We've agreed to build a loan arm for a network of rehab hospitals. It's an above-elbow myoelectric arm: powered elbow, powered wrist, a three-finger pinching hand under a skin-coloured glove, and an upper-arm turn that the wearer sets and locks with the other hand. It goes from patient to patient, mostly manual workers, so it gets knocked, leaned on and yanked. Patients keep their own sockets, and a technician should swap arms in ten minutes. We need 200 a year.

They want 1 kg in the hand, with 5.2 N m at the elbow, 0.8 at the wrist and 7.2 closing the fingers, from 7.4 V. The elbow goes from straight to at least 110°, unloaded in 3 s. The upper arm turns 140° each way, and nobody should have to count wrist turns. The gloved hand opens 80 mm in 1.5 s and pinches with 50 N. It holds its load with a flat battery, but a helper can pull it open with 150 N at most. A 100 N push on the hand, with the elbow at either end of its travel, breaks nothing. A day is 8 hours switched on, 80 loaded lifts and 150 grips, then charging overnight. Limits: 1.4 kg without the socket, 80 mm from the socket end to the elbow axis, 400 mm from there to the open fingertips, forearm 90 mm across. Expect dust and splashes.

It fits the 70 mm class of upper-arm connection, with a 65 mm neck that the socket is laminated onto. It takes two three-wire 5 V skin electrodes and a 9 V IEC 60601-1 adapter with a 3.5 x 1.35 mm plug, and must be dead while charging. We're a small orthopaedic device maker with mills, lathes, printers and an electronics bench. Outside firms do moulding in plastic, rubber and silicone, casting, forging, sheet metal, gear cutting, heat treatment, coating and boards.

## Design

## What the elbow really has to lift

The pads grip about 312 mm from the elbow axis, so 1 kg asks 9.81 × 0.312 = 3.1 N m. The forearm, hand and glove add about 1.6 N m by estimate, which makes 4.7 N m with the forearm level. Two balance springs (3.2 N mm per degree each) give back 0.2 to 1.0 N m, least when fully flexed. The motor is left with 4.5 N m at worst, so the 5.2 N m rating covers it.

The abuse case is harder. A 100 N push on the hand at the end of travel puts 31 N m on the elbow, and no clutch relieves it there.

## Choices that set the layout

| Question | Taken | Alternative | Why it loses |
|---|---|---|---|
| Elbow drive that holds without current | Spur gears, gear motor with a back-drive lock | Self-locking worm | Under 50 % efficient, so lifting takes about twice the charge: the day needs 850 mAh, not 700 |
| Opening 80 mm gloved | Fingers and thumb both swing 49° | Fixed thumb | The fingers would swing 77°; at the same 43°/s that is 1.8 s |
| Upper-arm lock | Pin in a notched wheel | Friction clamp | 4.7 N m at 28 mm radius and 0.2 friction needs 840 N of clamping, from one hand |
| Leads to a turning hand | Slip ring | Slack lead and a stop | The wearer would have to count turns |

The day's charge is 400 mAh for the electronics (8 h at 50 mA), 153 for the elbow (160 moves of 3 s at 1.15 A) and 145 for the grip (300 strokes of 1.2 s at 1.45 A). Two 800 mAh lithium cells in series give 7.4 V.

## An elbow only 71 mm below the socket

The 22 mm gear motor lies across the arm, above the elbow shaft. Two spur stages follow, 14:56 and 12:52:

- Torque: 0.34 × 4 × 4.33 × 0.9 = 5.3 N m.
- Speed: 155 rpm / 17.3 = 54°/s, so straight to 110° takes 2.0 s at the motor's no-load speed. Raising the forearm's own 1.6 N m costs about 11 % of that, which makes 2.3 s.

A tolerance ring between the layshaft and its gear slips at 3.9 N m, or 17 N m at the elbow. A yank of about 54 N at the hand therefore moves the forearm and spares the teeth, provided that the motor's lock and gearhead stand the 3.9 / 4 = 0.98 N m that reaches them. At that torque the sector's teeth carry 17 / 0.0208 = 820 N over 8 mm, which calls for hardened steel.

The sector's ends meet a hardened 5 mm pin, 17 mm from the axis. The 100 N push gives 1,840 N on it. Over the 23 mm between the gearbox cheeks that is about 710 MPa, so a soft pin would bend. The hinge arms, 2.5 mm of 7075 and about 12.7 mm deep at the root, see about 220 MPa.

The same push from the side loads the elbow's two ball bearings, 29 mm apart, with 31.2 / 0.029 = 1,080 N each. Bearings of 19 mm outside usually stand about 840 N, so these are 10 x 22 x 6 mm, rated at 1,270 N. The big gear passes 11.25 mm from the elbow axis and leaves no room for a flange, so they are bonded into the gearbox.

Three twin leads cross the elbow as a clock spring of one and a half turns round its axis, under a side cap. Moulded jaws would need a tool, so a printed guide holds one end; a cable tie on the hinge arm holds the other.

## Swapping arms, and turning the upper arm

The socket ring stays with the patient. The arm locks into it by a four-lug bayonet and two set screws, and comes out with a 40° turn. The electrode plug is then reached under a snap-on cover.

The rotator runs on an acetal bush. Its 3 mm pin carries 4.7 / 0.0283 = 166 N, or 23 MPa in shear; a 100 N sideways push with the elbow fully flexed raises that to about 920 N and 130 MPa. Over the 2 mm between its hold in the base and in the wheel, that push also bends the pin at about 700 MPa, so it is hardened. An O-ring brakes the joint when it is freed, and a lug stops it at 168° each way, before the electrode lead winds up.

## A wrist that unplugs

A 16 mm gear motor and a 14:40 pair give 0.3 × 2.86 × 0.95 = 0.81 N m. A kilogram in the pads hangs about 35 mm off the wrist axis and needs 0.34. This joint slips at 1.5 N m.

The wrist ring's edges would wear and creep a bore in ABS, so an aluminium sleeve is bonded into the shell and carries the wrist ring on two lands. With 0.05 mm of play over 21.5 mm, the hand tilts by 0.13°.

The hand's two bearings stand 15 mm apart. A 100 N push at the pads, 100.5 mm beyond the front one, puts 100 × 100.5 / 15 = 670 N on the rear one, which usually stands about 840 N; at 11 mm apart it would see 914 N. The front one sees 770 N of about 1,260.

A rubbing seal's drag would use up the 0.01 N m that the wrist has to spare. A flat aluminium shield on the wrist ring's face covers the front bearing instead, 0.5 mm clear of the hand base, and grease seals the still joint under the ring's flange.

## One motor for three digits

The grip motor drives the fingers through 14:52 and 10:60: 0.36 × 3.71 × 6 × 0.9 = 7.2 N m. A crossed link swings the thumb by nearly the same angle. The lever arms at the pads are 68 mm for the fingers and 37 mm for the thumb, so the pinch is 7.2 / 0.105 = 69 N before friction; I expect 65.

A third tolerance ring slips at 11.4 N m on the fingers, about 110 N at the pads, so a dead hand can be pulled open.

## Materials and processes at 200 a year

| Pieces | Material | Process | What it asks of the shape |
|---|---|---|---|
| Forearm shell | ABS | Injection moulded | A core from each end, 0.55° draft; screw holes drilled later |
| Elbow housing, caps, covers, battery frame | PA12 | Nylon powder printing | No tool or draft, so hooks and windows are free |
| Gearbox, gear plate, bridges, rotator base | 6061-T6 | Milled, turned | Paired gear seats finished in one set-up |
| Hinge arms, fingers, thumb, hand base | 7075-T6 | Milled, turned | Highest bending loads |
| Gears, shafts | 42CrMo4; motor pinions 16MnCr5 | Turned, hobbed, hardened | Clear run-out for the hob |
| Lock wheel, hand plates, wrist shield | 304, 6061-T6, 5052-H32 | Laser cut | Flat, with holes and fits finished afterwards |
| Glove, inner hand, thumb cap | Silicone | Moulded | Must strip off the core |

Gear motors, bearings, tolerance rings, slip ring, switches, cells and charging socket are bought.

## Power, and being dead on charge

The control board sits in the rotator, under the cover. It runs one motor at a time and ends the grip on current. Two switches slow the elbow about 8° before its stops. The charging socket's own contact is in series with the slide switch, so a plug cuts the motors and electrodes. Charging at 0.25 A takes 3.2 h plus the taper.

Every arm will get wet, so the board firm coats all four boards, with sockets, switch and the holes still to be soldered masked. Joints that we solder afterwards are brushed with the same lacquer.

## Building and servicing it

1. Build the elbow round the gearbox, bond in its bearings, and wind the springs by the shaft's hexagon before the stop pin goes in.
2. Add the rotator base, housing, rotator and control board, plug in the harness, then add the cover.
3. Lay the harness, then fit the hinge arms and bridges.
4. Slide the shell over them and fix it with three screws.
5. Plug in the finished wrist and hand, and hold them with two screws.
6. Fit the battery, test the three clutches, then pull on inner hand and glove. The cuff is cut off at the wrist, so that it cannot grip the forearm.

## Check against the brief

| Target | Verdict |
|---|---|
| 1 kg; 5.2 / 0.8 / 7.2 N m; 7.4 V | To be tested: 5.3 / 0.81 / 7.2 N m by calculation, which leaves 2 % or less at the gear losses assumed; lifting 1 kg needs 4.5 N m of the elbow |
| Elbow to 110°, 3 s | Met: −5 to 125°, about 2.3 s to 110° with an empty hand |
| Upper arm 140° each way; wrist without counting | Met: 168°; endless |
| Opens 80 mm in 1.5 s | To be tested with the glove on: 95 mm at the pads, about 90 gloved, 1.1 s unloaded |
| Pinch 50 N; pulls open under 150 N | To be tested: about 65 and 110 N expected |
| Holds when flat | Not shown yet: all three gear motors have locks, but the maker must confirm that they hold 0.98 (elbow), 0.53 (wrist) and 0.51 N m (grip), at which the clutches slip |
| 100 N push | To be tested: by calculation the elbow's bearings see up to 1,080 of 1,270 N and the wrist's rear one 670 of about 840 N; a sideways push puts 26 N m on the upper-arm lock, or about 700 MPa in its hardened pin |
| A day's charge | To be tested: 700 of 800 mAh, so a pack worn below 700 must be changed; overnight charging is met, at 3.2 h plus the taper |
| 1.4 kg | To be weighed: design allowance 1.11 kg, sum of the pieces about 1.27 kg |
| 80, 400 and 90 mm | Met: 71, about 362 gloved and open, 78 over the edging |
| Ten-minute swap | To be timed |
| Dead while charging; adapter, electrodes, 70 mm connection | Met: the plug opens the supply; 3.5 x 1.35 mm socket and charger for 9 V, two 5 V electrode inputs, 71 mm flange with a 65 mm neck |
| Dust and splashes | Not met yet: the glove sheds splashes, the wrist has its shield and the boards are coated, but the elbow is not sealed against water, and the charging socket and the battery cover's windows are open. The elbow needs a shield too, the openings a cap and a flexible cover; splashes are then to be tested on the whole arm |

Trade-offs I accept: a bag over about 5 kg lowers the forearm, there is no position feedback, and joints move one at a time.

Two points are open, which the model that follows doesn't show yet, and without which no arm is released:

- A shield at the elbow that doesn't rub. To be worked out is how it closes the slots by which the hinge arms and the harness leave the side caps, and the gap between elbow housing and forearm shell, over all 130° of travel.
- A cap over the charging socket that doesn't enter it, as a plug there would cut the motors, and a flexible cover over the windows for power switch and lamp.

design.py (build123d, millimetres) builds the pieces and their assembly, and ends with product, the parts list, where each made piece names the folder of its shop programs. Its other words: bodies: what moves as one, the first standing still; joins: how the copies of a body hold; joints: a tree, each at 0 in the pose drawn; stops: copies that meet at the end of a range; loops: pins that close a linkage; couples: gears, screws, belts and cables; followers: pushed along until they touch; springs: their two ends; cables: drawn only; order: each copy with the way it comes from, and how far; show: about six seconds of the product at work; stands: false if it is held, hung or bolted down; mounted: what a wall, door or bench holds; in_place: wound, tied or threaded where it sits; carries: the load of its use; yearly: how many are made in a year; spec: the ratings, loads, sizes and flows of such a product; turn: leaves its place by turning; drives: what moves each axis; tools: tool points with their payload; tolerances: datums, sizes and fits that matter, by piece. Part 1 of 4:

FILE: design.py
"""Above-elbow myoelectric arm: lockable upper-arm rotator, geared elbow, wrist rotator, three-finger hand, and its glove."""

import functools
import math

from build123d import *


ELBOW_HEIGHT = 90
FOREARM_RISE = 36
FOREARM_ROLL = -45
FLEXION = 102
FLEXION_RANGE = (-5, 125)
WRIST_TURN = 10
GRIP_OPENING = 49
FOREARM_LENGTH = 228
GLOVE_PLACE = (252, -14)

# Socket ring and rotator; heights are above the elbow axis
RING_FLANGE_D, RING_NECK_D, RING_INSIDE_D = 71, 65, 59.5
RING_FOOT, RING_SHOULDER, RING_TOP = 57, 62.5, 71
RING_BORE, RING_LEDGE = 55, 59.5
RACE_D, RACE_TOP, RACE_POST_D, RACE_FILLET = 63, 60.7, 4, 1.6  # the rotator ring; its four posts take the lock wheel's screws
BAYONET_D, BAYONET_FOOT, BAYONET_START, BAYONET_TURN, BAYONET_PLAY = 65.6, 58.7, 12, 40, 0.05  # over its four lugs, their underside, their angle from a post, the turn that locks them
COLLAR_SCREW_L, COLLAR_SCREW_ANGLE, COLLAR_SCREW_NOTCH = 4, 26, (3.4, 0.75)  # set screws at the back: length, angle from a post; width and corner of the lug's notch
LOCK_WHEEL_D, LOCK_WHEEL_T, LOCK_WHEEL_FLUTES = 69.5, 2, 60
LOCK_WHEEL_BORE, LOCK_NOTCHES, LOCK_NOTCH_W, LOCK_SCREW_R = 54.8, 24, 3.3, 32
STOP_LUG_R, STOP_LUG_HALF = 26.1, 9  # the lock wheel's lug: its edge, and half its angle
BASE_D, BASE_FOOT, BASE_FLOOR, BASE_CUP_D, BASE_TOP = 61, 50, 53.5, 46, 65.5
BASE_FACE = RING_FOOT - LOCK_WHEEL_T
JOURNAL_D, NUT_THREAD, NUT_PITCH, NUT_D, NUT_SLOT = 52, 50, 1, 59.2, (3, 1)
BUSH_FLANGE_D, BUSH_FLANGE_T, ROTATOR_PLAY = 59, 1.2, 0.1
JOURNAL_TOP = RING_LEDGE + BUSH_FLANGE_T + ROTATOR_PLAY  # the retaining ring is tightened on this shoulder
FRICTION_RING, FRICTION_GROOVE_D, FRICTION_GROOVE = (57, 1.5), 57.1, (61.7, 63.7)  # O-ring, squeezed by a fifth
SNAP_GROOVE_D, SNAP_GROOVE = 47.6, (57.5, 59)
MOTOR_SLOT, MOTOR_SLOT_TOP = (-3.5, 9.5), 52.2
LUG_W, LUG_FOOT, LUG_INSIDE = 9, 45.5, 12.5
BUTTON_ANGLE, BUTTON_D, BUTTON_HEIGHT, BUTTON_TIP, BUTTON_TAIL, BUTTON_TRAVEL, BUTTON_NOTCH = 215, 6, 49.5, 34.5, 17, 2.8, 11
LOCK_PIN_D, LOCK_PIN_L, LOCK_PIN_R, LOCK_PIN_TOP, LOCK_SLOT_W, LOCK_SLOT_TOP = 3, 10, 28.3, 56.6, 3.1, 56.9
LOCK_SPRING_D, LOCK_SPRING_WIRE, LOCK_SPRING_COILS, LOCK_SPRING_FREE, LOCK_SPRING_SEAT, LOCK_SPRING_TOP = 4, 0.5, 8, 11.5, 13.5, 23
LEAD_WINDOWS = [((18.5, 0), (8, 14)), ((-7.5, -17.5), (9, 7))]  # middle and size; the harness's plugs pass through them
LEAD_WINDOW_R = 3.4
BOARD_SCREWS = [(-12.5, 15.5), (12.5, -15.5)]
BOARD_D, BOARD_T, BOARD_SPACER, WRIST_SPACER = 44.6, 1.6, 2, 3
SOCKETS = {"harness": (8, 0), "electrodes": (-4.5, 15), "limits": (-12, -8.5), "elbow": (-3.8, -8.5)}  # all lie flat, their mouths toward the leads
TOP_COVER_D, TOP_COVER_T, TOP_COVER_CROWN = 58.8, 1.5, 1.2
LEAD_SLOT, LEAD_SLOT_AT, LEAD_D = (17, 6.5), (5, 14.5), 6
HOOK_T, HOOK_ARC, HOOK_GAP, TOP_COVER_BARB, LEAD_GRIP = 0.8, 26, 12.5, 0.55, 5.4
COVER_NOTCH, COVER_KEY_R, COVER_KEY_PLAY = (5, 2), (21, 24.1), 0.2  # width and depth of the notch in the base's rim; the cover's key in it

# Elbow housing: the dome as (radius, height), then a cone
HOUSING_DOME = [(0, -27), (12, -25.8), (22, -20.5), (28.5, -10.5), (30.5, 0)]
HOUSING_TOP_R, HOUSING_TOP, HOUSING_WALL = 33.5, 54.5, 2
HOUSING_COLLAR_R, HOUSING_COLLAR, HOUSING_HOLE_R = 20, 26, 18.4
HOUSING_SCREW_ANGLE, HOUSING_SCREW_HIGH, HOUSING_SCREW_LOW = 33, 14, 1
HOUSING_SEAT_HIGH, HOUSING_SEAT_LOW = 30.8, 30.4
CAP_D, CAP_FACE, CAP_SKIRT, CAP_WALL, CAP_ROUND = 36, 37, 24.8, 2, 3

# The harness crosses the elbow as a clock spring under the near side cap; angles are from the front, upward
GUIDE_AT, GUIDE_T, GUIDE_HOLE_D, GUIDE_RIM = 21.9, 1.2, 15, (1.2, 24.4)  # rim: width, top
GUIDE_POSTS, GUIDE_POST_D = [(-2, -14), (6.5, 13)], 5  # (up, forward)
GUIDE_SLOT, GUIDE_JAWS = (-95, -45, 12.4), (-18, 14.2, 2.2, 4.4, 20)  # slot: from, to, outer radius; jaws: angle, radius, gap, height, turn toward the slot
COIL_START, COIL_ANGLE, COIL_R = -95, 560, (10.3, 14.3)  # the leads' free turns, as drawn
LEAD_PITCH, TIE_AT, TIE, TIE_HEAD = 1.4, 30, (2.5, 1), (5, 4.7, 3.6)  # the cable tie on the near hinge arm: strap, head

# Limit switch, from its data sheet
LIMIT_L = 12.8  # case length
LIMIT_H = 6.5  # case height
LIMIT_T = 5.8  # case thickness
LIMIT_BELOW = 1.5  # mounting holes above the case's foot
LIMIT_PITCH = 6.5  # between the mounting holes
LIMIT_HOLE = 2  # mounting hole
LIMIT_PX = -1.5  # plunger from the middle, along x
LIMIT_PD = 1.6  # plunger diameter
LIMIT_TX = [-5.08, 0, 5.08]  # terminals along x
LIMIT_TERM_W = 1.2  # terminal width
LIMIT_TERM_L = 3.5  # terminal length
LIMIT_TERM_T = 0.5  # terminal thickness
LIMIT_EYE = 0  # hole in the terminal, 0 for none
LIMIT_FREE = 5.9  # actuator's top at rest, above the holes

# Power switch, from its data sheet
POWER_L = 8.6  # body length along the travel
POWER_W = 4.4  # body width
POWER_H = 4.5  # body height, along the lever
POWER_TURN = 0  # 0: lever up from the board, 90: lever level with the board
POWER_MID = 2.25  # height of the body's middle above the board
POWER_LEVER = 4  # how far the lever stands out
POWER_LEVER_X = 2  # lever size along the travel
POWER_LEVER_Y = 1.5  # lever size across
POWER_TRAVEL = 2  # travel from one position to the next
POWER_WAYS = 2  # positions
POWER_PINS = [[-2, 0], [0, 0], [2, 0]]  # pins' places on the board, x and y
POWER_PEGS = [-4.1, 4.1]  # x of the frame's solder legs, if it has them
POWER_PIN = 0.6  # pin width

# Charging socket, from its data sheet
CHARGE_PIN = 1.3  # centre pin
CHARGE_MOUTH = 3.9  # opening for the plug
CHARGE_FLANGE = 10.2  # flange diameter
CHARGE_FLANGE_H = 1.5  # flange height
CHARGE_NECK = 8  # major diameter of the neck's thread
CHARGE_FLATS = 7.3  # across the neck's two flats
CHARGE_LEN = 12  # neck length behind the panel's front
CHARGE_DEEP = 9  # depth that the plug enters
CHARGE_PANEL = 2.7  # panel thickness as drawn
CHARGE_NUT = 10  # nut, across flats
CHARGE_NUT_H = 2  # nut height
CHARGE_TAGS = [[0, 0], [0, -2.6], [0, 2.6]]  # solder tags: centre pin, sleeve, switch
CHARGE_TAG = [1.6, 0.3, 5]  # tag: width, thickness, length

# Elbow gearbox: x forward, y across, z up from the elbow axis
CHEEK_IN, CHEEK_OUT, BODY_NOSE_R = 11.5, 17, 13.5
BODY_FRONT, BODY_BACK, BODY_HEEL, BODY_HEEL_IN, BODY_HEEL_FOOT, BODY_HEEL_TOP = 19.5, -19, -24, -18, -4, 18
WALL_T, WALL_FOOT, BODY_CORNER_R, BODY_SCREW_FACE = 5, 17, 4.5, 26.3
HARNESS_WAY, BODY_STEP = (14, 30), (0, -4.5)  # width and floor of the gap in the front wall; corner of the step under the button's guide
BASE_SCREWS = [(17, 10), (17, -10), (-16.5, 11), (-16.5, -1)]
FINE_MODULE, FINE_BACKLASH, FINE_SHIFT = 0.5, 0.04, 0.3
PINION_TEETH, PINION_W, ELBOW_GEAR_TEETH, ELBOW_GEAR_W, ELBOW_GEAR_AT, ELBOW_GEAR_HUB = 14, 4.7, 56, 4, 17.4, (14, 2.2)
COARSE_MODULE, COARSE_BACKLASH, COARSE_SHIFT = 0.8, 0.06, 0.4
LAY_TEETH, ELBOW_TEETH, LAY_SHANK_D, LAY_LEAN, MOTOR_LEAN = 12, 52, 8, -11, 27  # leans are from upright toward the front
WHEEL_W, WHEEL_HUB_D, WHEEL_WEB_R, WHEEL_SLOT_W, WHEEL_SLOT_FLOOR, WHEEL_SLOT_FOOT = 8, 15, 11, 1.5, 5.9, 4.4
WHEEL_BORE, WHEEL_HOLE_D, WHEEL_HOLE_R, WHEEL_HOLES, WHEEL_ROOM = 10.02, 7, 13.5, 5, 4.6
ELBOW_STOP, ELBOW_STOP_R, ELBOW_STOP_LUG = (5, 32), 17, (13, 8)  # the hardened pin; its lugs: middle from the axis, radius
ELBOW_MOTOR_FACE, GEAR_PLATE_AT, GEAR_PLATE_T, GEAR_PLATE_R = 15, 22.1, 3, 6
GEAR_POSTS, GEAR_POST_D, GEAR_POST_SINK = [(42.5, -11), (29, 12.5)], 5.5, 1  # places across the elbow are (up, forward)
LAY_BUSH, LAY_JOURNAL_D = (6, 8, 4), 5.97
NEAR_BUSH_AT = ELBOW_GEAR_AT + ELBOW_GEAR_W + 0.3
ELBOW_BEARING = (10, 22, 6)  # the elbow gear passes close by, and leaves no room for a flange
SHAFT_END, SHAFT_HEX, SHAFT_HEX_FROM, HEX_PLAY, SHAFT_SPACER_BORE = 28, 8, 17.3, 0.04, 9.3
KEY_W, KEY_L, KEY_SINK, KEYWAY_TOP = 3, 20, 1.8, 6.4
SPIRAL_W, SPIRAL_T, SPIRAL_TURNS, SPIRAL_PITCH, SPIRAL_AT = 6, 0.8, 4, 1.5, 5.2
CAM_R, CAM_LIFT, CAM_T, CAM_RAMP, CAM_LEAD, CAM_DWELL, CAM_BOSS = 9.9, 1, 4, 11, 3.5, 8, (12.5, 1.4)
CAM_AT = CHEEK_IN + ELBOW_BEARING[2]
SWITCH_R, SWITCH_LEANS = 16.1, (32, -32)  # flexion, extension

# Tolerance rings, which slip under overload: the hub's bore, the floor of the shaft's groove, width
ELBOW_CLUTCH, WRIST_CLUTCH, HAND_CLUTCH, CLUTCH_PLAY = (12, 10.5, 5), (10, 8.5, 3), (20, 18.5, 3), 0.04

# Gear motors: diameter, gearbox length, can length, boss diameter, bolt circle, screws, thread
ELBOW_MOTOR = (22, 20, 22, 10, 17, 4, 2)
WRIST_MOTOR = (16, 20, 20, 7, 11, 2, 1.6)
HAND_MOTOR = (22, 20, 16, 10, 17, 4, 2)
ELBOW_MOTOR_SHAFT, WRIST_MOTOR_SHAFT, HAND_MOTOR_SHAFT = (4, 1.5, 10.3), (3, 1, 13), (3, 1, 10.3)  # diameter, flat from the axis, length
SHAFT_FLAT_FROM, ELBOW_PINION_W, ELBOW_PINION_L = 2.3, 4.2, 8.3
PRESS, BUSH_PRESS, BEARING_GRIP, BOND, PILOT_PLAY = 0.02, 0.04, 0.01, 0.03, 0.02  # bearing seats are m5
SPIGOT_POSITION = 0.02  # the zone of paired spigots and of their sockets

# Forearm: x from the elbow axis, z toward the back of the arm; the skin as (x, radius)
SKIN = [(5, 36.6), (30, 37.3), (60, 37.5), (90, 36.9), (125, 34.8), (155, 31.8), (185, 27.6), (210, 25.5), (FOREARM_LENGTH, 25)]
SHELL_WALL, DRAFT = 2.5, 0.55
SHELL_INSIDE, SHELL_SHOULDER_R = [(0, 35), (70, 34.3), (95, 33.7), (125, 32.2), (155, 29.3), (185, 25.1)], 23.05  # then a cone to the wrist sleeve's shoulder
# The elbow cut-out from the side: x of the edge at the back, radius round the cap, then the edge across the inner face
EDGING_RIM = (13, 18.6, [(14.6, -11.6), (22, -14.8), (30, -18), (43, -23.8), (54, -27.8), (62, -32), (66, -37), (67, -45)])
SHELL_RIM = (14.2, 19.8, [(16.4, -11), (22.5, -13.7), (30.5, -16.9), (43.5, -22.7), (54.5, -26.7), (62.8, -31), (67.1, -36.5), (68.2, -45)])
EDGING_END = (20.5, 25.5, [(24.3, -7.7), (32.5, -11.8), (45.5, -18), (56.5, -22.3), (65.5, -27.3), (70.5, -32.8), (72.5, -38), (73, -45)])
EDGING_T, EDGING_ROUND = 1.3, 1.1
ARM_IN, ARM_T, ARM_W, ARM_END, ARM_HEAD_R, ARM_BOSS_D = 30, 2.5, 11, 104, 11, 14
ARM_SCREWS = (51.5, 59.5)
BRIDGE, BRIDGE_AT, BRIDGE_PAD, BRIDGE_BAR_T, BRIDGE_FIN_W, BRIDGE_TOP = (15, 10), 55.5, 9, 5, 6, 34.35
FRONT_BRIDGE_AT, FRONT_BRIDGE_L, FRONT_BRIDGE_TOP = 100, 6, 33.38
RAIL, RAIL_IN, RAIL_T, SHELL_SCREW_SEAT, FRONT_SCREW_SEAT = (60, 150), (30.1, 29.1), 2.4, 37.4, 36.35
CHARGE_AT, CHARGE_SEAT, CHARGE_TILT = 122, 34.6, 4.5  # the charging socket on the back, its seat square to the skin
BAY_AT, FRAME, COVER, BAY = 116, (76, 34), (62, 28), (60, 26.2)
BAY_WALL, BAY_FLOOR, FRAME_SINK, FRAME_PROUD, COVER_PROUD, COVER_T = 1.7, -9.5, 1.2, 0.4, 0.7, 1.5
COVER_POCKET, COVER_POCKET_IN, COVER_NAIL = (2, 2.6, 0.6), 2.6, (3, 6, 0.6)
COVER_HOOK_X, COVER_HOOK_Z, COVER_BARB = 94, -22.5, 0.7
POWER_BOARD, POWER_BOARD_AT, POWER_SCREWS = (15.4, 21.4), (94, -28.4), [(4.8, -7.8), (4.8, 7.8)]
POWER_SWITCH_AT, POWER_LAMP_AT = (-4, -1), (-4, 7.6)
PACK_SOCKET, SUPPLY_SOCKET, CHARGE_PLUG, PLUG_PITCH, PLUG_HOLE = (1.2, 0), (-0.8, 6.5), (4.9, 2.2), 2, 0.75
CHARGE_BOARD, CHARGE_TAG_HOLE, CHARGE_WIRES_AT = (30, 15, 1), 1.8, -9  # the charger, on the socket's tags
PACK, PACK_AT, PACK_PAD = (41.5, 25, 16.4), 102.4, (20, 15, 2)  # 1.8 is left over the pack for swelling

# Wrist: z from the shell's end toward the hand
WRIST_BORE, WRIST_FRONT, WRIST_LAND, WRIST_BACK = 45, -14, 5, -43
SLEEVE_FRONT, SLEEVE_L, SLEEVE_BORE, SLEEVE_PLAY, SLEEVE_GLUE, SLEEVE_GROOVE = -15.5, 22, 43.2, 0.05, 0.05, (-27, -21, 0.6)  # glue groove: from, to, depth
WRIST_REAR_LAND = (-37, -29)  # the ring lies in the sleeve on two lands, this one and the one behind its flange
WRIST_WAIST_D, WRIST_CUP_D, WRIST_CUP_BORE, WRIST_CUP_FLOOR, WRIST_PLATE_T, WRIST_PLATE_SCREW_R = 27, 41, 32.6, 5.5, 2, 18.4
WRIST_BEARING, WRIST_REAR_BEARING, WRIST_REAR_BEARING_AT = (15, 24, 5), (10, 19, 5), -34
WRIST_SHIELD = (18.4, 44, 0.5)  # bore, outside, thickness; it clears the bearing's inner ring and the hand base
WRIST_SHOULDERS, SPINDLE_SHOULDERS, WRIST_DOWEL = (22, 17), (17.5, 12.5), (2, 6)  # shoulders of the front and the rear bearing
WRIST_SCREW_ANGLE, WRIST_SCREW_AT, WRIST_SCREW_SEAT, WRIST_SCREW_WAY_D, WRIST_POCKET_D = 30, -31.5, 24, 7, 9
WRIST_GEAR_TEETH, WRIST_GEAR_W, WRIST_GEAR_HUB, CIRCLIP_GROOVE = 40, 4, (12.5, 1), (9.6, 1.1)
PINION_HUB_D, PINION_L, PINION_BUSH = 4.42, 7.7, (4.5, 6, 2.5)
WRIST_CENTRES = FINE_MODULE * (WRIST_GEAR_TEETH + PINION_TEETH) / 2
WRIST_GEAR_AT = WRIST_REAR_BEARING_AT - WRIST_GEAR_HUB[1] - WRIST_GEAR_W
SLIP_RING_D, SPINDLE_BORE, SPINDLE_END = 8.5, 5.1, -41.6
WRIST_BOARD, WRIST_BOARD_AT, WRIST_BOARD_SCREWS = (26.6, 10, 1), -10.7, (-10.5, 10.5)
WRIST_SOCKET_AT, WRIST_WIRES_AT, WIRE_PITCH, WIRE_HOLE = 1.4, -3.1, 3, 1
HAND_BASE_D, HAND_BASE_FACE, HAND_BASE_STEP, HAND_BASE_POCKET = 44, -1, -10, (24, 8)
HAND_BASE_SCREWS = [(-5.5, -6), (-5.5, 6)]

# Hand: x from the shell's end, y toward the back of the hand, z across it
PLATE_IN, PLATE_T = 16, 2.5
PLATE_OUT = PLATE_IN + PLATE_T
COUNTER_AT, THUMB_AT = (34, 6), (42, -22)
BRACKET_SCREWS = [(17, 14.6), (11.5, -7.5)]
HAND_WHEEL_TEETH, HAND_WHEEL_W, HAND_WHEEL_AT, HAND_WHEEL_BORE, HAND_WHEEL_FLAT = 52, 4.5, 10.7, 5.5, 2.2
SECTOR_TEETH, COUNTER_TEETH = 60, 10
SECTOR_ARC, SECTOR_NEAR, SECTOR_FAR, SECTOR_HOLE = (165, 231), 5, -1.3, (7, 14)
FINGER_ANGLE = 42
HAND_MOTOR_AT = (COUNTER_AT[0] - FINE_MODULE * (HAND_WHEEL_TEETH + PINION_TEETH) / 2, COUNTER_AT[1])
SECTOR_CENTRES = COARSE_MODULE * (SECTOR_TEETH + COUNTER_TEETH) / 2
FINGER_AT = (COUNTER_AT[0] + SECTOR_CENTRES * math.cos(math.radians(FINGER_ANGLE)), COUNTER_AT[1] + SECTOR_CENTRES * math.sin(math.radians(FINGER_ANGLE)))
BRACKET_FACE, BRACKET_T, BRACKET_BOSS_D, BRACKET_SINK, BRACKET_R = 7.8, 2.5, 5.5, 0.8, 11.6
STOP_PIN, STOP_PIN_R, STOP_RELIEF = (2.5, 6), 7, (6.4, 5.8, 165, -65)  # relief: radius, width, first angle, arc
CLUTCH_HOLE_D, CLUTCH_HOLE_R = 4, 6
COUNTER_BUSH, COUNTER_JOURNAL_D, COUNTER_SHANK_D = (4, 5.5, 3), 3.96, 6.4
POST_D, POST_PLAY, POST_SPIGOT, PIVOT_BUSH_D, HUB_R, HUB_END = 6, 0.08, (4.5, 2.2), 8, 6.5, 15.8  # pressing the bush in takes 0.03 of the play
HAND_WIRE_HOLE, HAND_WIRE_D, HAND_LEAD_BUSH = (2.5, -4), 4.1, (3, 4, 2.5)
LEVER, FINGER_LEVER_ANGLE, THUMB_LEVER_ANGLE, LINK_PIN_D, LINK_T, LINK_AT, LINK_HEAD = 13, -63, 157, 4, 3, -4.6, (8, 0.7)
FINGER_IN, FINGER_W, FINGER_STEP = 5, 13, [(8, 8), (12.5, -18)]
FINGER_TIP_BACK, FINGER_TIP_T, FINGER_TIP, FINGER_PAD_AT = 43, 5, -63.5, -56
FINGER_INSIDE, ROOT_SCREW_AT, ROOT_THREAD = [(14.5, -7.5), (28.5, -17)], 5, 6  # the inner face of the first joint, and its screw along it
THUMB_W, THUMB_NOSE, THUMB_NOSE_R, THUMB_FACET = 20, (41.5, -10.2), 4, 9.5
# The pads meet flat on a plane that leans by the pinch angle
PINCH_ANGLE, RUBBER_T, THUMB_PAD, FINGER_PAD, FINGER_PAD_LIP = 55, 1.5, (4, 5.5, 18), (11, 16), 1  # thumb pad: length on top, length on the facet, width

# Glove and inner hand: x toward the thumb, y toward the back of the hand, z up from the cuff's rim. The wrist's axis is z.
# Both are shaped round the mechanism with its fingers 35 degrees open, and flex with the grip
GLOVE_WALL, LINER_WALL, LINER_STRETCH, CREASE = 1.1, 1.5, 0.1, (1, 0.3)  # the glove is stretched over the inner hand by so much
LINER_WRIST, GLOVE_TRIM = 85, 74  # where the forearm ends inside them; the crease at which the cuff is cut off at fitting, and the inner hand begins
# Cuff and palm as (height, little finger's side, thumb's side, palm, back, fullness: 2 is an ellipse)
GLOVE_ROWS = [(0, -33, 27, -27, 27, 2), (20, -32, 26.5, -26.5, 26.5, 2), (40, -31, 26.5, -26.5, 26.5, 2), (58, -30.5, 27, -27.5, 27.5, 2), (GLOVE_TRIM, -31, 29.5, -29.5, 29.5, 2), (87, -34.5, 34, -29.5, 30, 2.1),
              (100, -38.5, 39, -29, 32, 2.3), (114, -42, 40, -31, 36, 2.4), (127, -45, 38, -34, 37, 2.6), (138, -45, 34, -26, 37, 2.6), (147, -40, 29, -6, 36.5, 2.6), (154, -30, 23, 5, 34, 2.4), (159, -16, 14, 12, 28, 2)]
# Digits as rows of (x, y, z, half width, half depth): the two driven fingers, the ring finger, the little finger, and the thumb, which swings in over the mechanism's as the glove is pulled on
DRIVEN_FINGER = [(23, 134, 10.5, 10), (26.5, 152, 10.5, 10.5), (29.5, 171.5, 9.7, 9.5), (22.5, 187.5, 9.6, 8.5), (11, 198, 10, 9), (-2, 203.5, 10.3, 10.3)]
GLOVE_FINGERS = [*([(side * (FINGER_IN + FINGER_W / 2), *row) for row in DRIVEN_FINGER] for side in (-1, 1)),  # as stout as the mechanism's fingers need, and of one length
                 [(-27.5, 13, 130, 8, 8), (-29.5, 15, 150, 7.4, 7.8), (-30.5, 16, 168, 7.3, 7.3), (-30.5, 11, 183, 7.1, 6.8), (-30.5, 3, 194, 6.6, 6.3)],
                 [(-35, 2, 120, 7, 7), (-41, 3, 140, 7, 7), (-44, 3, 154, 6.6, 6.6), (-44.5, -1, 164, 6.3, 6.2), (-44.5, -6, 172, 6, 5.8)]]
FINGER_CREASES, DIGIT_FULLNESS = (0.47, 0.52, 0.73), 2.3  # the creases, as parts of a finger's height
GLOVE_THUMB = [(14, -10, 92, 12, 10), (18, -18, 111, 21.5, 17), (20.5, -27, 130, 19, 14.5), (25.5, -34, 146, 12.5, 11), (27, -41.5, 165, 10.8, 9.2)]
GLOVE_CREASES = [[(-20, 69), (-4, 68.5), (11, 69)], [(-38, 119), (-19, 129), (-1, 140)], [(-17, 123), (-6, 130), (4, 138)], [(-22, 120), (-14, 110), (-9, 100)]]
THUMB_CREASE = [(18, 136), (26, 130), (33, 122)]
LINER_THUMB = ((0, -22, 127), 45, (23, 20))  # its opening: from the thumb's pivot, lean, size
LINER_PADS, LINER_RIB = (1.5, 2, (36.6, 21.6), (26, 14)), (24, 3, 21.3)  # pads: place, thickness, the root that they grip, gaps between them; rib: place, thickness, edge
MOTOR_CAP, MOTOR_CAP_WALL = (22, 31.6), 1  # from and to, beyond the far plate

# Screws: head diameter and height
PAN_HEADS = {1.6: (3.2, 1.3), 2: (4, 1.6), 2.2: (4.2, 1.83), 2.5: (5, 2.1), 3: (5.6, 2.4)}
CSK_HEAD = 2.24
CLEARANCE = {1.6: 1.8, 2: 2.2, 2.2: 2.4, 2.5: 2.7, 3: 3.4}
PITCH = {1.6: 0.35, 2: 0.4, 2.5: 0.45, 3: 0.5}
UP = (Align.CENTER, Align.CENTER, Align.MIN)
DOWN = (Align.CENTER, Align.CENTER, Align.MAX)


def polar(r, angle, about=(0, 0)):
    return (about[0] + r * math.cos(math.radians(angle)), about[1] + r * math.sin(math.radians(angle)))


FINGER_LEVER = polar(LEVER, FINGER_LEVER_ANGLE)
THUMB_LEVER = polar(LEVER, THUMB_LEVER_ANGLE)
LINK_TOP = polar(LEVER, FINGER_LEVER_ANGLE, FINGER_AT)
LINK_FOOT = polar(LEVER, THUMB_LEVER_ANGLE, THUMB_AT)
LINK_L = math.dist(LINK_TOP, LINK_FOOT)
# The hand wheel makes less than a turn; with the hand wide open its pin meets the drive bracket's edge
HAND_CENTRES = COUNTER_AT[0] - HAND_MOTOR_AT[0]
STOP_PIN_OPEN = 180 + math.degrees(math.acos((STOP_PIN_R**2 + HAND_CENTRES**2 - (BRACKET_R + STOP_PIN[0] / 2) ** 2) / (2 * STOP_PIN_R * HAND_CENTRES)))
STOP_PIN_CLOSED = STOP_PIN_OPEN + GRIP_OPENING * SECTOR_TEETH / COUNTER_TEETH
POST_ANGLES = [BUTTON_ANGLE + 90 * k + 180 / LOCK_NOTCHES for k in range(4)]
LOCK_WHEEL_SCREWS = [polar(LOCK_SCREW_R, angle) for angle in POST_ANGLES]
COLLAR_SCREW_WAYS = [(*polar(1, angle + COLLAR_SCREW_ANGLE), 0) for angle in POST_ANGLES[:2]]
COLLAR_SCREW_HEIGHT = (BAYONET_FOOT + RACE_TOP) / 2
WRIST_PLATE_SCREWS = [polar(WRIST_PLATE_SCREW_R, 30 + 120 * k) for k in range(3)]
WRIST_DOWELS = [polar(WRIST_PLATE_SCREW_R, 180 * k) for k in range(2)]
LAY_AT = polar(COARSE_MODULE * (LAY_TEETH + ELBOW_TEETH) / 2, LAY_LEAN)
ELBOW_MOTOR_AT = polar(FINE_MODULE * (PINION_TEETH + ELBOW_GEAR_TEETH) / 2, MOTOR_LEAN, LAY_AT)
ELBOW_STOP_AT = polar(ELBOW_STOP_R, LAY_LEAN + 180)
# The rotator ends where the lock wheel's lug meets the pressed lock pin
PRESSED_PIN_R = LOCK_PIN_R - BUTTON_TRAVEL
ROTATOR_END = 180 - STOP_LUG_HALF - math.degrees(math.acos((STOP_LUG_R**2 + PRESSED_PIN_R**2 - (LOCK_PIN_D / 2) ** 2) / (2 * STOP_LUG_R * PRESSED_PIN_R)))
HOUSING_SCREW_WAYS = [(*polar(1, 180 + side * HOUSING_SCREW_ANGLE), 0) for side in (1, -1)]
WRIST_SCREW_WAYS = [(*polar(1, 90 + side * WRIST_SCREW_ANGLE), 0) for side in (1, -1)]


# Sketches that many pieces share


def facing(origin, way, x=None):
    """A place whose z points the given way."""
    return Plane(origin=origin, z_dir=way, x_dir=x).location if x else Plane(origin=origin, z_dir=way).location


def radial(way, r, z):
    return facing((way[0] * r, way[1] * r, z), way)


def across(place, y):
    """The point of the elbow that lies at (up, forward), y toward the near side."""
    return (place[1], y, place[0])


def half_section(*corners):
    """The section of a turned piece, from (diameter, z) or (diameter, z, chamfer)."""
    spots, points = [Vector(c[0] / 2, 0, c[1]) for c in corners], []
    for k, (corner, spot) in enumerate(zip(corners, spots)):
        ends = (spots[k - 1], spots[(k + 1) % len(spots)])
        points += [spot + (end - spot).normalized() * corner[2] for end in ends] if len(corner) > 2 else [spot]
    return Face(Wire.make_polygon(points))


def lobe(centre, r):
    return (*centre, r, "lobe")


def outline(*items):
    """An anticlockwise outline through corners (x, y), rounded corners (x, y, radius) and round lobes."""
    centres = [Vector(*item[:2]) for item in items]
    radii = [item[2] if len(item) == 4 else 0 for item in items]
    left = lambda v: Vector(-v.Y, v.X)
    runs = []
    for k in range(len(items)):
        n = (k + 1) % len(items)
        span = centres[n] - centres[k]
        way = span.normalized().rotate(Axis.Z, -math.degrees(math.asin((radii[n] - radii[k]) / span.length)))
        runs.append([centres[k] - left(way) * radii[k], centres[n] - left(way) * radii[n], way])
    edges = []
    for k, item in enumerate(items):
        before, after = runs[k - 1], runs[k]
        if len(item) == 3:
            back = item[2] * math.tan(math.radians(before[2].get_angle(after[2])) / 2)
            before[1], after[0] = centres[k] - before[2] * back, centres[k] + after[2] * back
        if len(item) > 2:
            edges.append(Edge.make_tangent_arc(before[1], before[2], after[0]))
    return Face(Wire(edges + [Edge.make_line(a, b) for a, b, _ in runs]))


def gear_outline(module, teeth, backlash=FINE_BACKLASH, shift=0):
    """Involute teeth of 20 degrees, one of them centred on +x."""
    pitch = module * teeth / 2
    base, root, tip = pitch * math.cos(math.radians(20)), pitch - module * (1.25 - shift), pitch + module * (1 + shift)
    involute = lambda r: math.tan(a := math.acos(min(base / r, 1))) - a
    thick = module * (math.pi / 2 + 2 * shift * math.tan(math.radians(20))) - backlash
    half = lambda r: math.degrees(thick / 2 / pitch + involute(pitch) - involute(r))
    edges, step, middle = [], 360 / teeth, (max(root, base) + tip) / 2
    for k in range(teeth):
        spot = lambda r, side, turn=0: polar(r, (k + turn) * step + side * half(r))
        foot = max(root, base)
        for side in (-1, 1):
            edges.append(Edge.make_three_point_arc(spot(foot, side), spot(middle, side), spot(tip, side)))
            if root < base:
                edges.append(Edge.make_line(spot(root, side), spot(foot, side)))
        edges.append(Edge.make_three_point_arc(spot(tip, -1), spot(tip, 0), spot(tip, 1)))
        edges.append(Edge.make_three_point_arc(spot(root, 1), spot(root, 0, 0.5), spot(root, -1, 1)))
    return Face(Wire(edges))


def meshing(angle, teeth, toward, other_teeth):
    """The angle of a gear that meshes with one that stands at the given angle; toward: from that one to this."""
    return toward + 180 + 180 / other_teeth - (angle - toward) * teeth / other_teeth


def d_section(d, flat):
    """A round with one flat, on -x."""
    y = math.sqrt(d * d / 4 - flat * flat)
    return Face(Wire([Edge.make_three_point_arc((-flat, -y), (d / 2, 0), (-flat, y)), Edge.make_line((-flat, y), (-flat, -y))]))


def hexagon(across):
    return Face(Wire.make_polygon([polar(across / math.sqrt(3), 60 * k) for k in range(6)]))


def sunk_hole(d, depth, above=0.01):
    """The room for a countersunk screw, down from z = 0."""
    head, hole = CSK_HEAD * d, CLEARANCE[d]
    return Solid.revolve(half_section((0, above), (head, above), (head, 0), (hole, (hole - head) / 2), (hole, -depth), (0, -depth)), 360, Axis.Z)


def tapped(d, depth):
    """A blind tapped hole, down from z = 0, with its drilled run-out and the drill's point."""
    core, end = d - PITCH[d], -depth - 2 * PITCH[d]
    return Solid.revolve(half_section((0, 0), (d, 0), (d, -depth), (core, -depth), (core, end), (0, end - 0.3 * core)), 360, Axis.Z)


def bore(d, start, end, lead=0.3):
    """A hole along z with a lead-in at both ends."""
    return Solid.revolve(half_section((0, start), (d + 2 * lead, start), (d, start + lead), (d, end - lead), (d + 2 * lead, end), (0, end)), 360, Axis.Z)


def clutch_seat(clutch, middle):
    """The corners of a tolerance ring's groove, from below; the lands beside it centre the hub."""
    land, floor, half = clutch[0] - CLUTCH_PLAY, clutch[1], clutch[2] / 2 + 0.05
    return [(land, middle - half), (floor, middle - half), (floor, middle + half), (land, middle + half)]


def bolt_circle(motor, about=(0, 0)):
    return [polar(motor[4] / 2, 45 + 90 * k if motor[5] == 4 else 180 * k, about) for k in range(motor[5])]


# Upper-arm rotator


def socket_ring_blank():
    lip, groove, floor, roof = RACE_D + 2 * BAYONET_PLAY, BAYONET_D + 0.2, BAYONET_FOOT - BAYONET_PLAY, RACE_TOP + BAYONET_PLAY
    return half_section((lip, RING_FOOT), (RING_FLANGE_D, RING_FOOT, 0.4), (RING_FLANGE_D, RING_SHOULDER, 1), (RING_NECK_D, RING_SHOULDER), (RING_NECK_D, RING_TOP, 0.6),
                        (RING_INSIDE_D, RING_TOP, 0.6), (RING_INSIDE_D, roof, 0.6), (groove, roof), (groove, floor), (lip, floor))


def bayonet_mouth():
    """The socket ring's bore from below, with the four gaps through which the lugs go in; locked, the posts stand at their ends."""
    with BuildSketch() as mouth:
        Circle(RACE_D / 2 + BAYONET_PLAY)
        for angle in POST_ANGLES:
            SlotArc(CenterArc((0, 0), LOCK_SCREW_R, angle - BAYONET_TURN, BAYONET_TURN, mode=Mode.PRIVATE), RACE_POST_D + 0.2)
        fillet(mouth.vertices().filter_by(lambda v: abs(math.hypot(v.X, v.Y) - RACE_D / 2 - BAYONET_PLAY) < 0.001), RACE_FILLET - 0.05)
    return mouth.sketch.face()


def make_socket_ring():
    """The lamination collar: the socket is laminated onto its neck. With two set screws backed off, the arm is turned out of its bayonet and drawn off."""
    with BuildPart() as ring:
        revolve(socket_ring_blank(), Axis.Z)  # the flange is that of a 70 mm class upper-arm connection
        extrude(bayonet_mouth().moved(Pos(0, 0, RING_FOOT)), RACE_TOP + BAYONET_PLAY - RING_FOOT, dir=(0, 0, 1), mode=Mode.SUBTRACT)
        with Locations(*[radial(way, RING_FLANGE_D / 2, COLLAR_SCREW_HEIGHT) for way in COLLAR_SCREW_WAYS]):
            Cylinder(1.5, 8, align=DOWN, mode=Mode.SUBTRACT)  # M3
    return ring.part


def race_outline(lugs):
    """The rotator ring from above: with its lugs, or under them."""
    with BuildSketch() as race:
        Circle(RACE_D / 2)
        with Locations(*LOCK_WHEEL_SCREWS):
            Circle(RACE_POST_D / 2)
        if lugs:
            for angle in POST_ANGLES:
                SlotArc(CenterArc((0, 0), (BAYONET_D - RACE_POST_D) / 2, angle + BAYONET_START, BAYONET_TURN - BAYONET_START, mode=Mode.PRIVATE), RACE_POST_D)
        fillet(race.vertices().filter_by(lambda v: math.hypot(v.X, v.Y) < RACE_D / 2 + 0.001), RACE_FILLET)
    return race.sketch.face()


def collar_screw_notches():
    wide, r = COLLAR_SCREW_NOTCH
    notch = outline((RACE_D / 2, -wide / 2, r), (RING_FLANGE_D / 2, -wide / 2), (RING_FLANGE_D / 2, wide / 2), (RACE_D / 2, wide / 2, r))
    return [notch.rotate(Axis.Z, angle + COLLAR_SCREW_ANGLE) for angle in POST_ANGLES[:2]]


def make_rotator_ring():
    """The rotator's outer race, which stays on the arm"""
    with BuildPart() as race:
        extrude(race_outline(lugs=False).moved(Pos(0, 0, RING_FOOT)), BAYONET_FOOT - RING_FOOT, dir=(0, 0, 1))
        with BuildSketch(Plane.XY.offset(BAYONET_FOOT)):
            add(race_outline(lugs=True))
            add(collar_screw_notches(), mode=Mode.SUBTRACT)  # the set screws stand in these, so the bayonet can't turn back
        extrude(amount=RACE_TOP - BAYONET_FOOT)
        revolve(half_section((0, RING_FOOT), (RING_BORE, RING_FOOT), (RING_BORE, RING_LEDGE), (RING_INSIDE_D, RING_LEDGE), (RING_INSIDE_D, RACE_TOP), (0, RACE_TOP)), Axis.Z, mode=Mode.SUBTRACT)
        with Locations(*LOCK_WHEEL_SCREWS):
            Hole(1)  # M2
    return race.part


def make_lock_wheel():
    with BuildPart() as wheel:
        with BuildSketch():
            Circle(LOCK_WHEEL_D / 2)
            Circle(LOCK_WHEEL_BORE / 2, mode=Mode.SUBTRACT)
            with PolarLocations(LOCK_PIN_R - 1.5, LOCK_NOTCHES, BUTTON_ANGLE):
                SlotCenterToCenter(3.4, LOCK_NOTCH_W, mode=Mode.SUBTRACT)
            with PolarLocations(LOCK_WHEEL_D / 2 + 0.6, LOCK_WHEEL_FLUTES, 1.5):
                Circle(1, mode=Mode.SUBTRACT)  # the finely toothed edge
            with BuildLine():
                CenterArc((0, 0), STOP_LUG_R, BUTTON_ANGLE + 180 - STOP_LUG_HALF, 2 * STOP_LUG_HALF)
                Polyline(*[polar(r, BUTTON_ANGLE + 180 + side * STOP_LUG_HALF) for r, side in ((STOP_LUG_R, 1), (LOCK_SCREW_R, 1), (LOCK_SCREW_R, -1), (STOP_LUG_R, -1))])
            make_face()  # the lug that keeps the arm from winding up the electrode lead
        extrude(amount=LOCK_WHEEL_T)
        with Locations(*[facing((x, y, 0), (0, 0, -1)) for x, y in LOCK_WHEEL_SCREWS]):
            add(sunk_hole(2, LOCK_WHEEL_T), mode=Mode.SUBTRACT)
    return wheel.part


def make_rotator_bush():
    top, outside = RING_LEDGE + BUSH_FLANGE_T, RING_BORE - 0.05
    with BuildPart() as bush:
        revolve(half_section((JOURNAL_D, RING_FOOT + 0.1, 0.3), (outside, RING_FOOT + 0.1, 0.3), (outside, RING_LEDGE), (BUSH_FLANGE_D, RING_LEDGE), (BUSH_FLANGE_D, top), (JOURNAL_D, top, 0.3)), Axis.Z)
    return bush.part


def make_retaining_ring():
    low, high = FRICTION_GROOVE
    with BuildPart() as nut:
        revolve(half_section((NUT_THREAD, JOURNAL_TOP), (NUT_D, JOURNAL_TOP, 0.3), (NUT_D, low), (FRICTION_GROOVE_D, low), (FRICTION_GROOVE_D, high), (NUT_D, high), (NUT_D, BASE_TOP, 0.3), (NUT_THREAD, BASE_TOP)), Axis.Z)
        with Locations((0, 0, BASE_TOP)):
            Box(NUT_SLOT[0], 2 * NUT_D, NUT_SLOT[1], align=DOWN, mode=Mode.SUBTRACT)  # for a face spanner
    return nut.part


def rotator_blank():
    journal, relief = JOURNAL_D - 0.1, NUT_THREAD - 1.5 * NUT_PITCH
    return half_section((0, LUG_FOOT), (BASE_D, LUG_FOOT), (BASE_D, BASE_FACE, 0.3), (journal, BASE_FACE), (journal, JOURNAL_TOP, 0.3), (relief, JOURNAL_TOP), (relief, JOURNAL_TOP + 1.5),
                        (NUT_THREAD, JOURNAL_TOP + 1.5), (NUT_THREAD, BASE_TOP, 0.6), (BASE_CUP_D, BASE_TOP, 0.4), (BASE_CUP_D, SNAP_GROOVE[1]), (SNAP_GROOVE_D, SNAP_GROOVE[1]),
                        (SNAP_GROOVE_D, SNAP_GROOVE[0]), (BASE_CUP_D, SNAP_GROOVE[0]), (BASE_CUP_D, BASE_FLOOR), (0, BASE_FLOOR))


def lug_outline():
    """The lug that guides the lock button."""
    return outline((LUG_INSIDE, -LUG_W / 2, 1), (BASE_D, -LUG_W / 2), (BASE_D, LUG_W / 2), (LUG_INSIDE, LUG_W / 2, 1)).rotate(Axis.Z, BUTTON_ANGLE)


def make_rotator_base():
    way = (*polar(1, BUTTON_ANGLE), 0)
    with BuildPart() as base:
        revolve(rotator_blank(), Axis.Z)
        with BuildSketch(Plane.XY.offset(LUG_FOOT)):
            Circle(BASE_D)
            add(lug_outline(), mode=Mode.SUBTRACT)
        extrude(amount=BASE_FOOT - LUG_FOOT, mode=Mode.SUBTRACT)
        with Locations((sum(MOTOR_SLOT) / 2, 0, MOTOR_SLOT_TOP)):
            Box(MOTOR_SLOT[1] - MOTOR_SLOT[0], 2 * BASE_D, 10, align=DOWN, mode=Mode.SUBTRACT)
        with BuildSketch(Plane.XY.offset(LUG_FOOT)):
            with Locations(polar(LOCK_PIN_R - BUTTON_TRAVEL / 2, BUTTON_ANGLE)):
                SlotCenterToCenter(BUTTON_TRAVEL, LOCK_SLOT_W, rotation=BUTTON_ANGLE)
        extrude(amount=LOCK_SLOT_TOP - LUG_FOOT, mode=Mode.SUBTRACT)
        with Locations(radial(way, LOCK_SPRING_SEAT, BUTTON_HEIGHT)):
            Cylinder(BUTTON_D / 2, 20, align=UP, mode=Mode.SUBTRACT)
        with BuildSketch(Plane.XY.offset(BASE_FOOT)):
            for place, size in LEAD_WINDOWS:
                with Locations(place):
                    RectangleRounded(*size, LEAD_WINDOW_R)
        extrude(amount=BASE_FLOOR - BASE_FOOT, mode=Mode.SUBTRACT)
        with Locations((0, -BASE_CUP_D / 2, BASE_TOP)):
            Box(COVER_NOTCH[0], 10, COVER_NOTCH[1], align=DOWN, mode=Mode.SUBTRACT)  # takes the top cover's key
        with Locations(Plane.XY.offset(BASE_FLOOR)):
            with Locations(*BASE_SCREWS):
                add(sunk_hole(2.5, 4), mode=Mode.SUBTRACT)
            with Locations(*BOARD_SCREWS):
                Cylinder(1, BASE_FLOOR - BASE_FOOT, align=DOWN, mode=Mode.SUBTRACT)  # M2
    return base.part


def make_lock_button():
    d, pocket = BUTTON_D - 0.05, LOCK_SPRING_D + 0.2
    with BuildPart() as button:
        revolve(half_section((0, LOCK_SPRING_TOP), (pocket, LOCK_SPRING_TOP), (pocket, BUTTON_TAIL), (d, BUTTON_TAIL, 0.3), (d, BUTTON_TIP, 0.8), (0, BUTTON_TIP)), Axis.Z)
        with Locations((0, 0, LOCK_PIN_R)):
            Cylinder((LOCK_PIN_D - PRESS) / 2, 2 * BUTTON_D, rotation=(0, 90, 0), mode=Mode.SUBTRACT)
    return button.part


def make_lock_spring():
    return make_sleeve(LOCK_SPRING_D - 2 * LOCK_SPRING_WIRE, LOCK_SPRING_D, LOCK_SPRING_TOP - LOCK_SPRING_SEAT)

def control_board_outline():
    (front, (deep, wide)), (side, (long, narrow)) = LEAD_WINDOWS
    with BuildSketch() as board:
        Circle(BOARD_D / 2)
        with Locations((front[0] + 5, front[1])):
            RectangleRounded(deep + 10, wide, 2, mode=Mode.SUBTRACT)  # the leads go down through these notches
        with Locations((side[0], side[1] - 5)):
            RectangleRounded(long, narrow + 10, 2, mode=Mode.SUBTRACT)
        fillet(board.vertices().filter_by(lambda v: math.hypot(v.X, v.Y) > BOARD_D / 2 - 0.01), 0.6)
    return board.sketch.face()


def make_control_board():
    with BuildPart() as board:
        extrude(control_board_outline(), BOARD_T, dir=(0, 0, 1))
        with Locations(*BOARD_SCREWS):
            Hole(CLEARANCE[2] / 2)
    return board.part


def make_top_cover():
    rim, edge, spigot = TOP_COVER_D / 2, BASE_TOP + TOP_COVER_T, BASE_CUP_D / 2 - 0.2
    with BuildPart() as cover:
        with BuildSketch(Plane.XZ):
            with BuildLine():
                Polyline((0, edge + TOP_COVER_CROWN), (0, BASE_TOP + TOP_COVER_CROWN), (spigot - 1, BASE_TOP + 0.4), (spigot - 1, BASE_TOP - 1.5), (spigot, BASE_TOP - 1.5), (spigot, BASE_TOP), (rim, BASE_TOP), (rim, edge))
                TangentArc((0, edge + TOP_COVER_CROWN), (rim, edge), tangent=(1, 0))
            make_face()
        revolve(axis=Axis.Z)
        back, barb, catch, root = 2 * (spigot - HOOK_T), BASE_CUP_D + 2 * TOP_COVER_BARB, SNAP_GROOVE[1] + 0.05, BASE_TOP + 0.2
        hook = half_section((back, root + 0.3), (back, catch - 1.45), (2 * spigot, catch - 1.45), (barb, catch - 0.6), (barb, catch - 0.45), (2 * spigot, catch), (2 * spigot, root + 0.3))
        with Locations((0, 0, root)):
            Box(2 * spigot + 0.4, HOOK_GAP, 3, align=DOWN, mode=Mode.SUBTRACT)
        for angle in (0, 180):
            revolve(hook.rotate(Axis.Z, angle - HOOK_ARC / 2), Axis.Z, HOOK_ARC)  # snap hooks, with a 60 degree ramp that lets go
        with Locations((0, -sum(COVER_KEY_R) / 2, BASE_TOP - COVER_NOTCH[1] + COVER_KEY_PLAY)):
            Box(COVER_NOTCH[0] - 2 * COVER_KEY_PLAY, COVER_KEY_R[1] - COVER_KEY_R[0], COVER_NOTCH[1] + 0.6, align=UP)  # the key: cover and lead turn with the board
        with BuildSketch(Plane.XY.offset(BASE_TOP)):
            with Locations(LEAD_SLOT_AT):
                SlotOverall(*LEAD_SLOT)
        extrude(amount=5, mode=Mode.SUBTRACT)
        with Locations((*LEAD_SLOT_AT, edge - 0.4)), GridLocations(0, LEAD_GRIP + 1.6, 1, 2):
            Box(2, 1.6, 2.6, align=DOWN)  # the lead is pushed between these jaws, which take its pull
    return cover.part


# Elbow


def housing_section(wall, top):
    dome = [(r * (1 - wall / HOUSING_DOME[-1][0]), z * (1 + wall / HOUSING_DOME[0][1])) for r, z in HOUSING_DOME]
    rim = (HOUSING_TOP_R - wall, top)
    with BuildSketch(Plane.XZ) as section:
        with BuildLine():
            Spline(*dome, tangents=((1, 0), (rim[0] - dome[-1][0], top)))
            Polyline(dome[-1], rim, (0, top), dome[0])
        make_face()
    return section.sketch


def make_elbow_housing():
    with BuildPart() as room:
        revolve(housing_section(HOUSING_WALL, HOUSING_TOP), Axis.Z)
        with Locations((0, 0, LUG_FOOT - 7.5)):
            Box(80, 80, 30, align=UP, mode=Mode.SUBTRACT)
            Cylinder(BASE_D / 2 + 0.2, 30, align=UP)  # seat of the rotator base
    with BuildPart() as housing:
        revolve(housing_section(0, HOUSING_TOP), Axis.Z)
        Cylinder(HOUSING_COLLAR_R, 2 * HOUSING_COLLAR, rotation=(90, 0, 0))
        add(room.part, mode=Mode.SUBTRACT)
        Cylinder(HOUSING_HOLE_R, 2 * CAP_FACE, rotation=(90, 0, 0), mode=Mode.SUBTRACT)
        for way in HOUSING_SCREW_WAYS:
            with Locations(radial(way, BODY_SCREW_FACE + 0.05, HOUSING_SCREW_HIGH), radial(way, BODY_SCREW_FACE + 0.05, HOUSING_SCREW_LOW)):
                Cylinder(3, 3.5, align=UP)
            with Locations(radial(way, HOUSING_SEAT_HIGH, HOUSING_SCREW_HIGH)):
                Cylinder(3.1, 3, align=UP, mode=Mode.SUBTRACT)
                Cylinder(CLEARANCE[3] / 2, 6, align=DOWN, mode=Mode.SUBTRACT)
            with Locations(radial(way, HOUSING_SEAT_LOW, HOUSING_SCREW_LOW)):
                add(sunk_hole(2, 6, above=2), mode=Mode.SUBTRACT)
        with BuildSketch(Plane(radial((*polar(1, BUTTON_ANGLE), 0), BASE_D / 2 - 2, BUTTON_HEIGHT + 5).position, x_dir=(0, 0, 1), z_dir=(*polar(1, BUTTON_ANGLE), 0))):
            SlotCenterToCenter(10, BUTTON_NOTCH)  # open at the top: the housing comes off past the button
        extrude(amount=8, mode=Mode.SUBTRACT)
    return housing.part


def gearbox_side():
    return outline(lobe(polar(ELBOW_STOP_LUG[0], LAY_LEAN + 180)[::-1], ELBOW_STOP_LUG[1]), (BODY_FRONT, WALL_FOOT - 3), (BODY_FRONT, BASE_FOOT), (BODY_BACK, BASE_FOOT), (BODY_BACK, BODY_HEEL_TOP + 6, 8),
                   (BODY_HEEL, BODY_HEEL_TOP), (BODY_HEEL, BODY_HEEL_FOOT), (*polar(BODY_NOSE_R, 235), 8))


WHEEL_TIP_R = COARSE_MODULE * (ELBOW_TEETH / 2 + 1 - COARSE_SHIFT)
SWITCHES = [Plane.ZX.offset(-CHEEK_OUT).location * Rot(0, 0, lean + 90) * Rot(0, 180, 0) * Pos(-LIMIT_PX, -SWITCH_R) for lean in SWITCH_LEANS]
SWITCH_SCREWS = [place * Pos(side * LIMIT_PITCH / 2, 0) for place in SWITCHES for side in (-1, 1)]


def make_gearbox_body():
    front, back, motor = BODY_FRONT - WALL_T, BODY_BACK + WALL_T, ELBOW_MOTOR[0] + 0.4
    with BuildPart() as body:
        extrude(Plane.XZ * gearbox_side(), CHEEK_OUT, both=True)
        with Locations((0, 0, BODY_HEEL_FOOT)):
            Box(60, 2 * CHEEK_IN, 30, align=DOWN, mode=Mode.SUBTRACT)
        with BuildSketch(Plane.XY.offset(WALL_FOOT)):
            with Locations((BODY_HEEL_IN + 30, 0)):
                RectangleRounded(60, 2 * CHEEK_IN, BODY_CORNER_R)  # room for the springs
            Rectangle(60, 2 * WHEEL_ROOM)  # and for the sector
        extrude(amount=-30, mode=Mode.SUBTRACT)
        with BuildSketch():
            with Locations(((front + back) / 2, 0)):
                RectangleRounded(front - back, 2 * CHEEK_IN, BODY_CORNER_R)  # room for layshaft and motor
        extrude(amount=BASE_FOOT, mode=Mode.SUBTRACT)
        with Locations((BODY_FRONT, 0, HARNESS_WAY[1])):
            Box(4 * WALL_T, HARNESS_WAY[0], 30, align=UP, mode=Mode.SUBTRACT)
        with Locations((*BODY_STEP, LUG_FOOT - 0.3)):
            Box(30, 30, 10, align=(Align.MAX, Align.MAX, Align.MIN), mode=Mode.SUBTRACT)
        with Locations(Plane.ZX):
            add(bore(ELBOW_BEARING[1], -CHEEK_OUT, CHEEK_OUT), mode=Mode.SUBTRACT)  # H7: the inner rings are pressed, the outer ones bonded
            with Locations(ELBOW_STOP_AT):
                add(bore(ELBOW_STOP[0] - PRESS, -CHEEK_OUT, CHEEK_OUT), mode=Mode.SUBTRACT)
            with Locations(LAY_AT):
                add(bore(LAY_BUSH[1], -CHEEK_OUT, 0), mode=Mode.SUBTRACT)
            with Locations((*LAY_AT, -CHEEK_IN)):
                Cylinder(ELBOW_GEAR_HUB[0] / 2 + 0.5, 30, align=UP, mode=Mode.SUBTRACT)  # the layshaft goes in here
            with Locations((*ELBOW_MOTOR_AT, ELBOW_MOTOR_FACE)):
                Cylinder(motor / 2, 40, align=DOWN, mode=Mode.SUBTRACT)
                Cylinder((ELBOW_MOTOR[3] + PILOT_PLAY) / 2, 10, mode=Mode.SUBTRACT)
        with Locations(Plane.ZX.offset(CHEEK_OUT)):
            with Locations(*bolt_circle(ELBOW_MOTOR, ELBOW_MOTOR_AT)):
                add(sunk_hole(2, 3), mode=Mode.SUBTRACT)
            with Locations(*GEAR_POSTS):
                Cylinder(GEAR_POST_D / 2, GEAR_POST_SINK, align=DOWN, mode=Mode.SUBTRACT)  # locates the gear plate
                add(tapped(2.5, 7.5), mode=Mode.SUBTRACT)
            with Locations(*GUIDE_POSTS):
                Cylinder(1, 7, align=DOWN, mode=Mode.SUBTRACT)  # M2
        for way in HOUSING_SCREW_WAYS:
            with Locations(radial(way, BODY_SCREW_FACE, 0)):
                Box(80, 80, 10, align=UP, mode=Mode.SUBTRACT)
            with Locations(radial(way, BODY_SCREW_FACE, HOUSING_SCREW_HIGH)):
                add(tapped(3, 6.4), mode=Mode.SUBTRACT)
            with Locations(radial(way, BODY_SCREW_FACE, HOUSING_SCREW_LOW)):
                Cylinder(1, 10, align=DOWN, mode=Mode.SUBTRACT)  # M2
        with Locations(*[(x, y, BASE_FOOT) for x, y in BASE_SCREWS]):
            add(tapped(2.5, 6), mode=Mode.SUBTRACT)
        with Locations(*SWITCH_SCREWS):
            Cylinder(0.8, 7, align=DOWN, mode=Mode.SUBTRACT)  # M1.6: the switch floats 0.2 on its screws, and is set on the cam's lobe
    return body.part


def gear_plate_outline():
    first, second = [lobe(place, GEAR_POST_D / 2 + 0.5) for place in GEAR_POSTS]
    return outline(lobe(LAY_AT, GEAR_PLATE_R), first, lobe(ELBOW_MOTOR_AT, GEAR_PLATE_R), second)


def make_gear_plate():
    """Carries the outer ends of layshaft and motor pinion; its two posts stand in counterbores of the gearbox."""
    face, foot = GEAR_PLATE_AT + GEAR_PLATE_T, CHEEK_OUT - GEAR_POST_SINK
    with BuildPart() as plate:
        extrude(gear_plate_outline().moved(Pos(0, 0, GEAR_PLATE_AT)), GEAR_PLATE_T, dir=(0, 0, 1))
        with Locations(*GEAR_POSTS):
            add(Solid.revolve(half_section((0, foot), (GEAR_POST_D - 0.03, foot, 0.3), (GEAR_POST_D - 0.03, GEAR_PLATE_AT), (0, GEAR_PLATE_AT)), 360, Axis.Z))
        with Locations(LAY_AT, ELBOW_MOTOR_AT):
            add(bore(LAY_BUSH[1], GEAR_PLATE_AT, face), mode=Mode.SUBTRACT)
        with Locations(*[(*place, face) for place in GEAR_POSTS]):
            add(sunk_hole(2.5, face - foot), mode=Mode.SUBTRACT)
    return plate.part


def pinion(shaft, width, hub_d, length):
    """A motor's pinion. It is bonded onto the flatted shaft, and its hub runs in a bush that takes the side load off the gearhead."""
    with BuildPart() as wheel:
        extrude(gear_outline(FINE_MODULE, PINION_TEETH, shift=FINE_SHIFT), width, dir=(0, 0, 1))
        revolve(half_section((0, width), (hub_d, width), (hub_d, length, 0.3), (0, length)), Axis.Z)
        extrude(pinion_bore(shaft), length, dir=(0, 0, 1), mode=Mode.SUBTRACT)
    return wheel.part


def pinion_bore(shaft):
    return d_section(shaft[0] + BOND, shaft[1] + BOND / 2)


def make_elbow_pinion():
    return pinion(ELBOW_MOTOR_SHAFT, ELBOW_PINION_W, LAY_JOURNAL_D, ELBOW_PINION_L)


def make_elbow_gear():
    with BuildPart() as gear:
        extrude(gear_outline(FINE_MODULE, ELBOW_GEAR_TEETH, shift=-FINE_SHIFT), ELBOW_GEAR_W, dir=(0, 0, 1))
        Cylinder(ELBOW_GEAR_HUB[0] / 2, ELBOW_GEAR_HUB[1], align=DOWN)
        add(bore(ELBOW_CLUTCH[0], -ELBOW_GEAR_HUB[1], ELBOW_GEAR_W), mode=Mode.SUBTRACT)
    return gear.part


LAY_TIP_D = COARSE_MODULE * (LAY_TEETH + 2 + 2 * COARSE_SHIFT)
LAY_FACE = (-WHEEL_W / 2 - 0.5, WHEEL_W / 2 + 0.5)
LAY_SHOULDERS = (0.05 - CHEEK_IN, NEAR_BUSH_AT - 0.05)
LAY_COLLAR = ELBOW_GEAR_AT - ELBOW_GEAR_HUB[1] - 0.5
LAY_ENDS = (LAY_SHOULDERS[0] - LAY_BUSH[2], LAY_SHOULDERS[1] + LAY_BUSH[2])
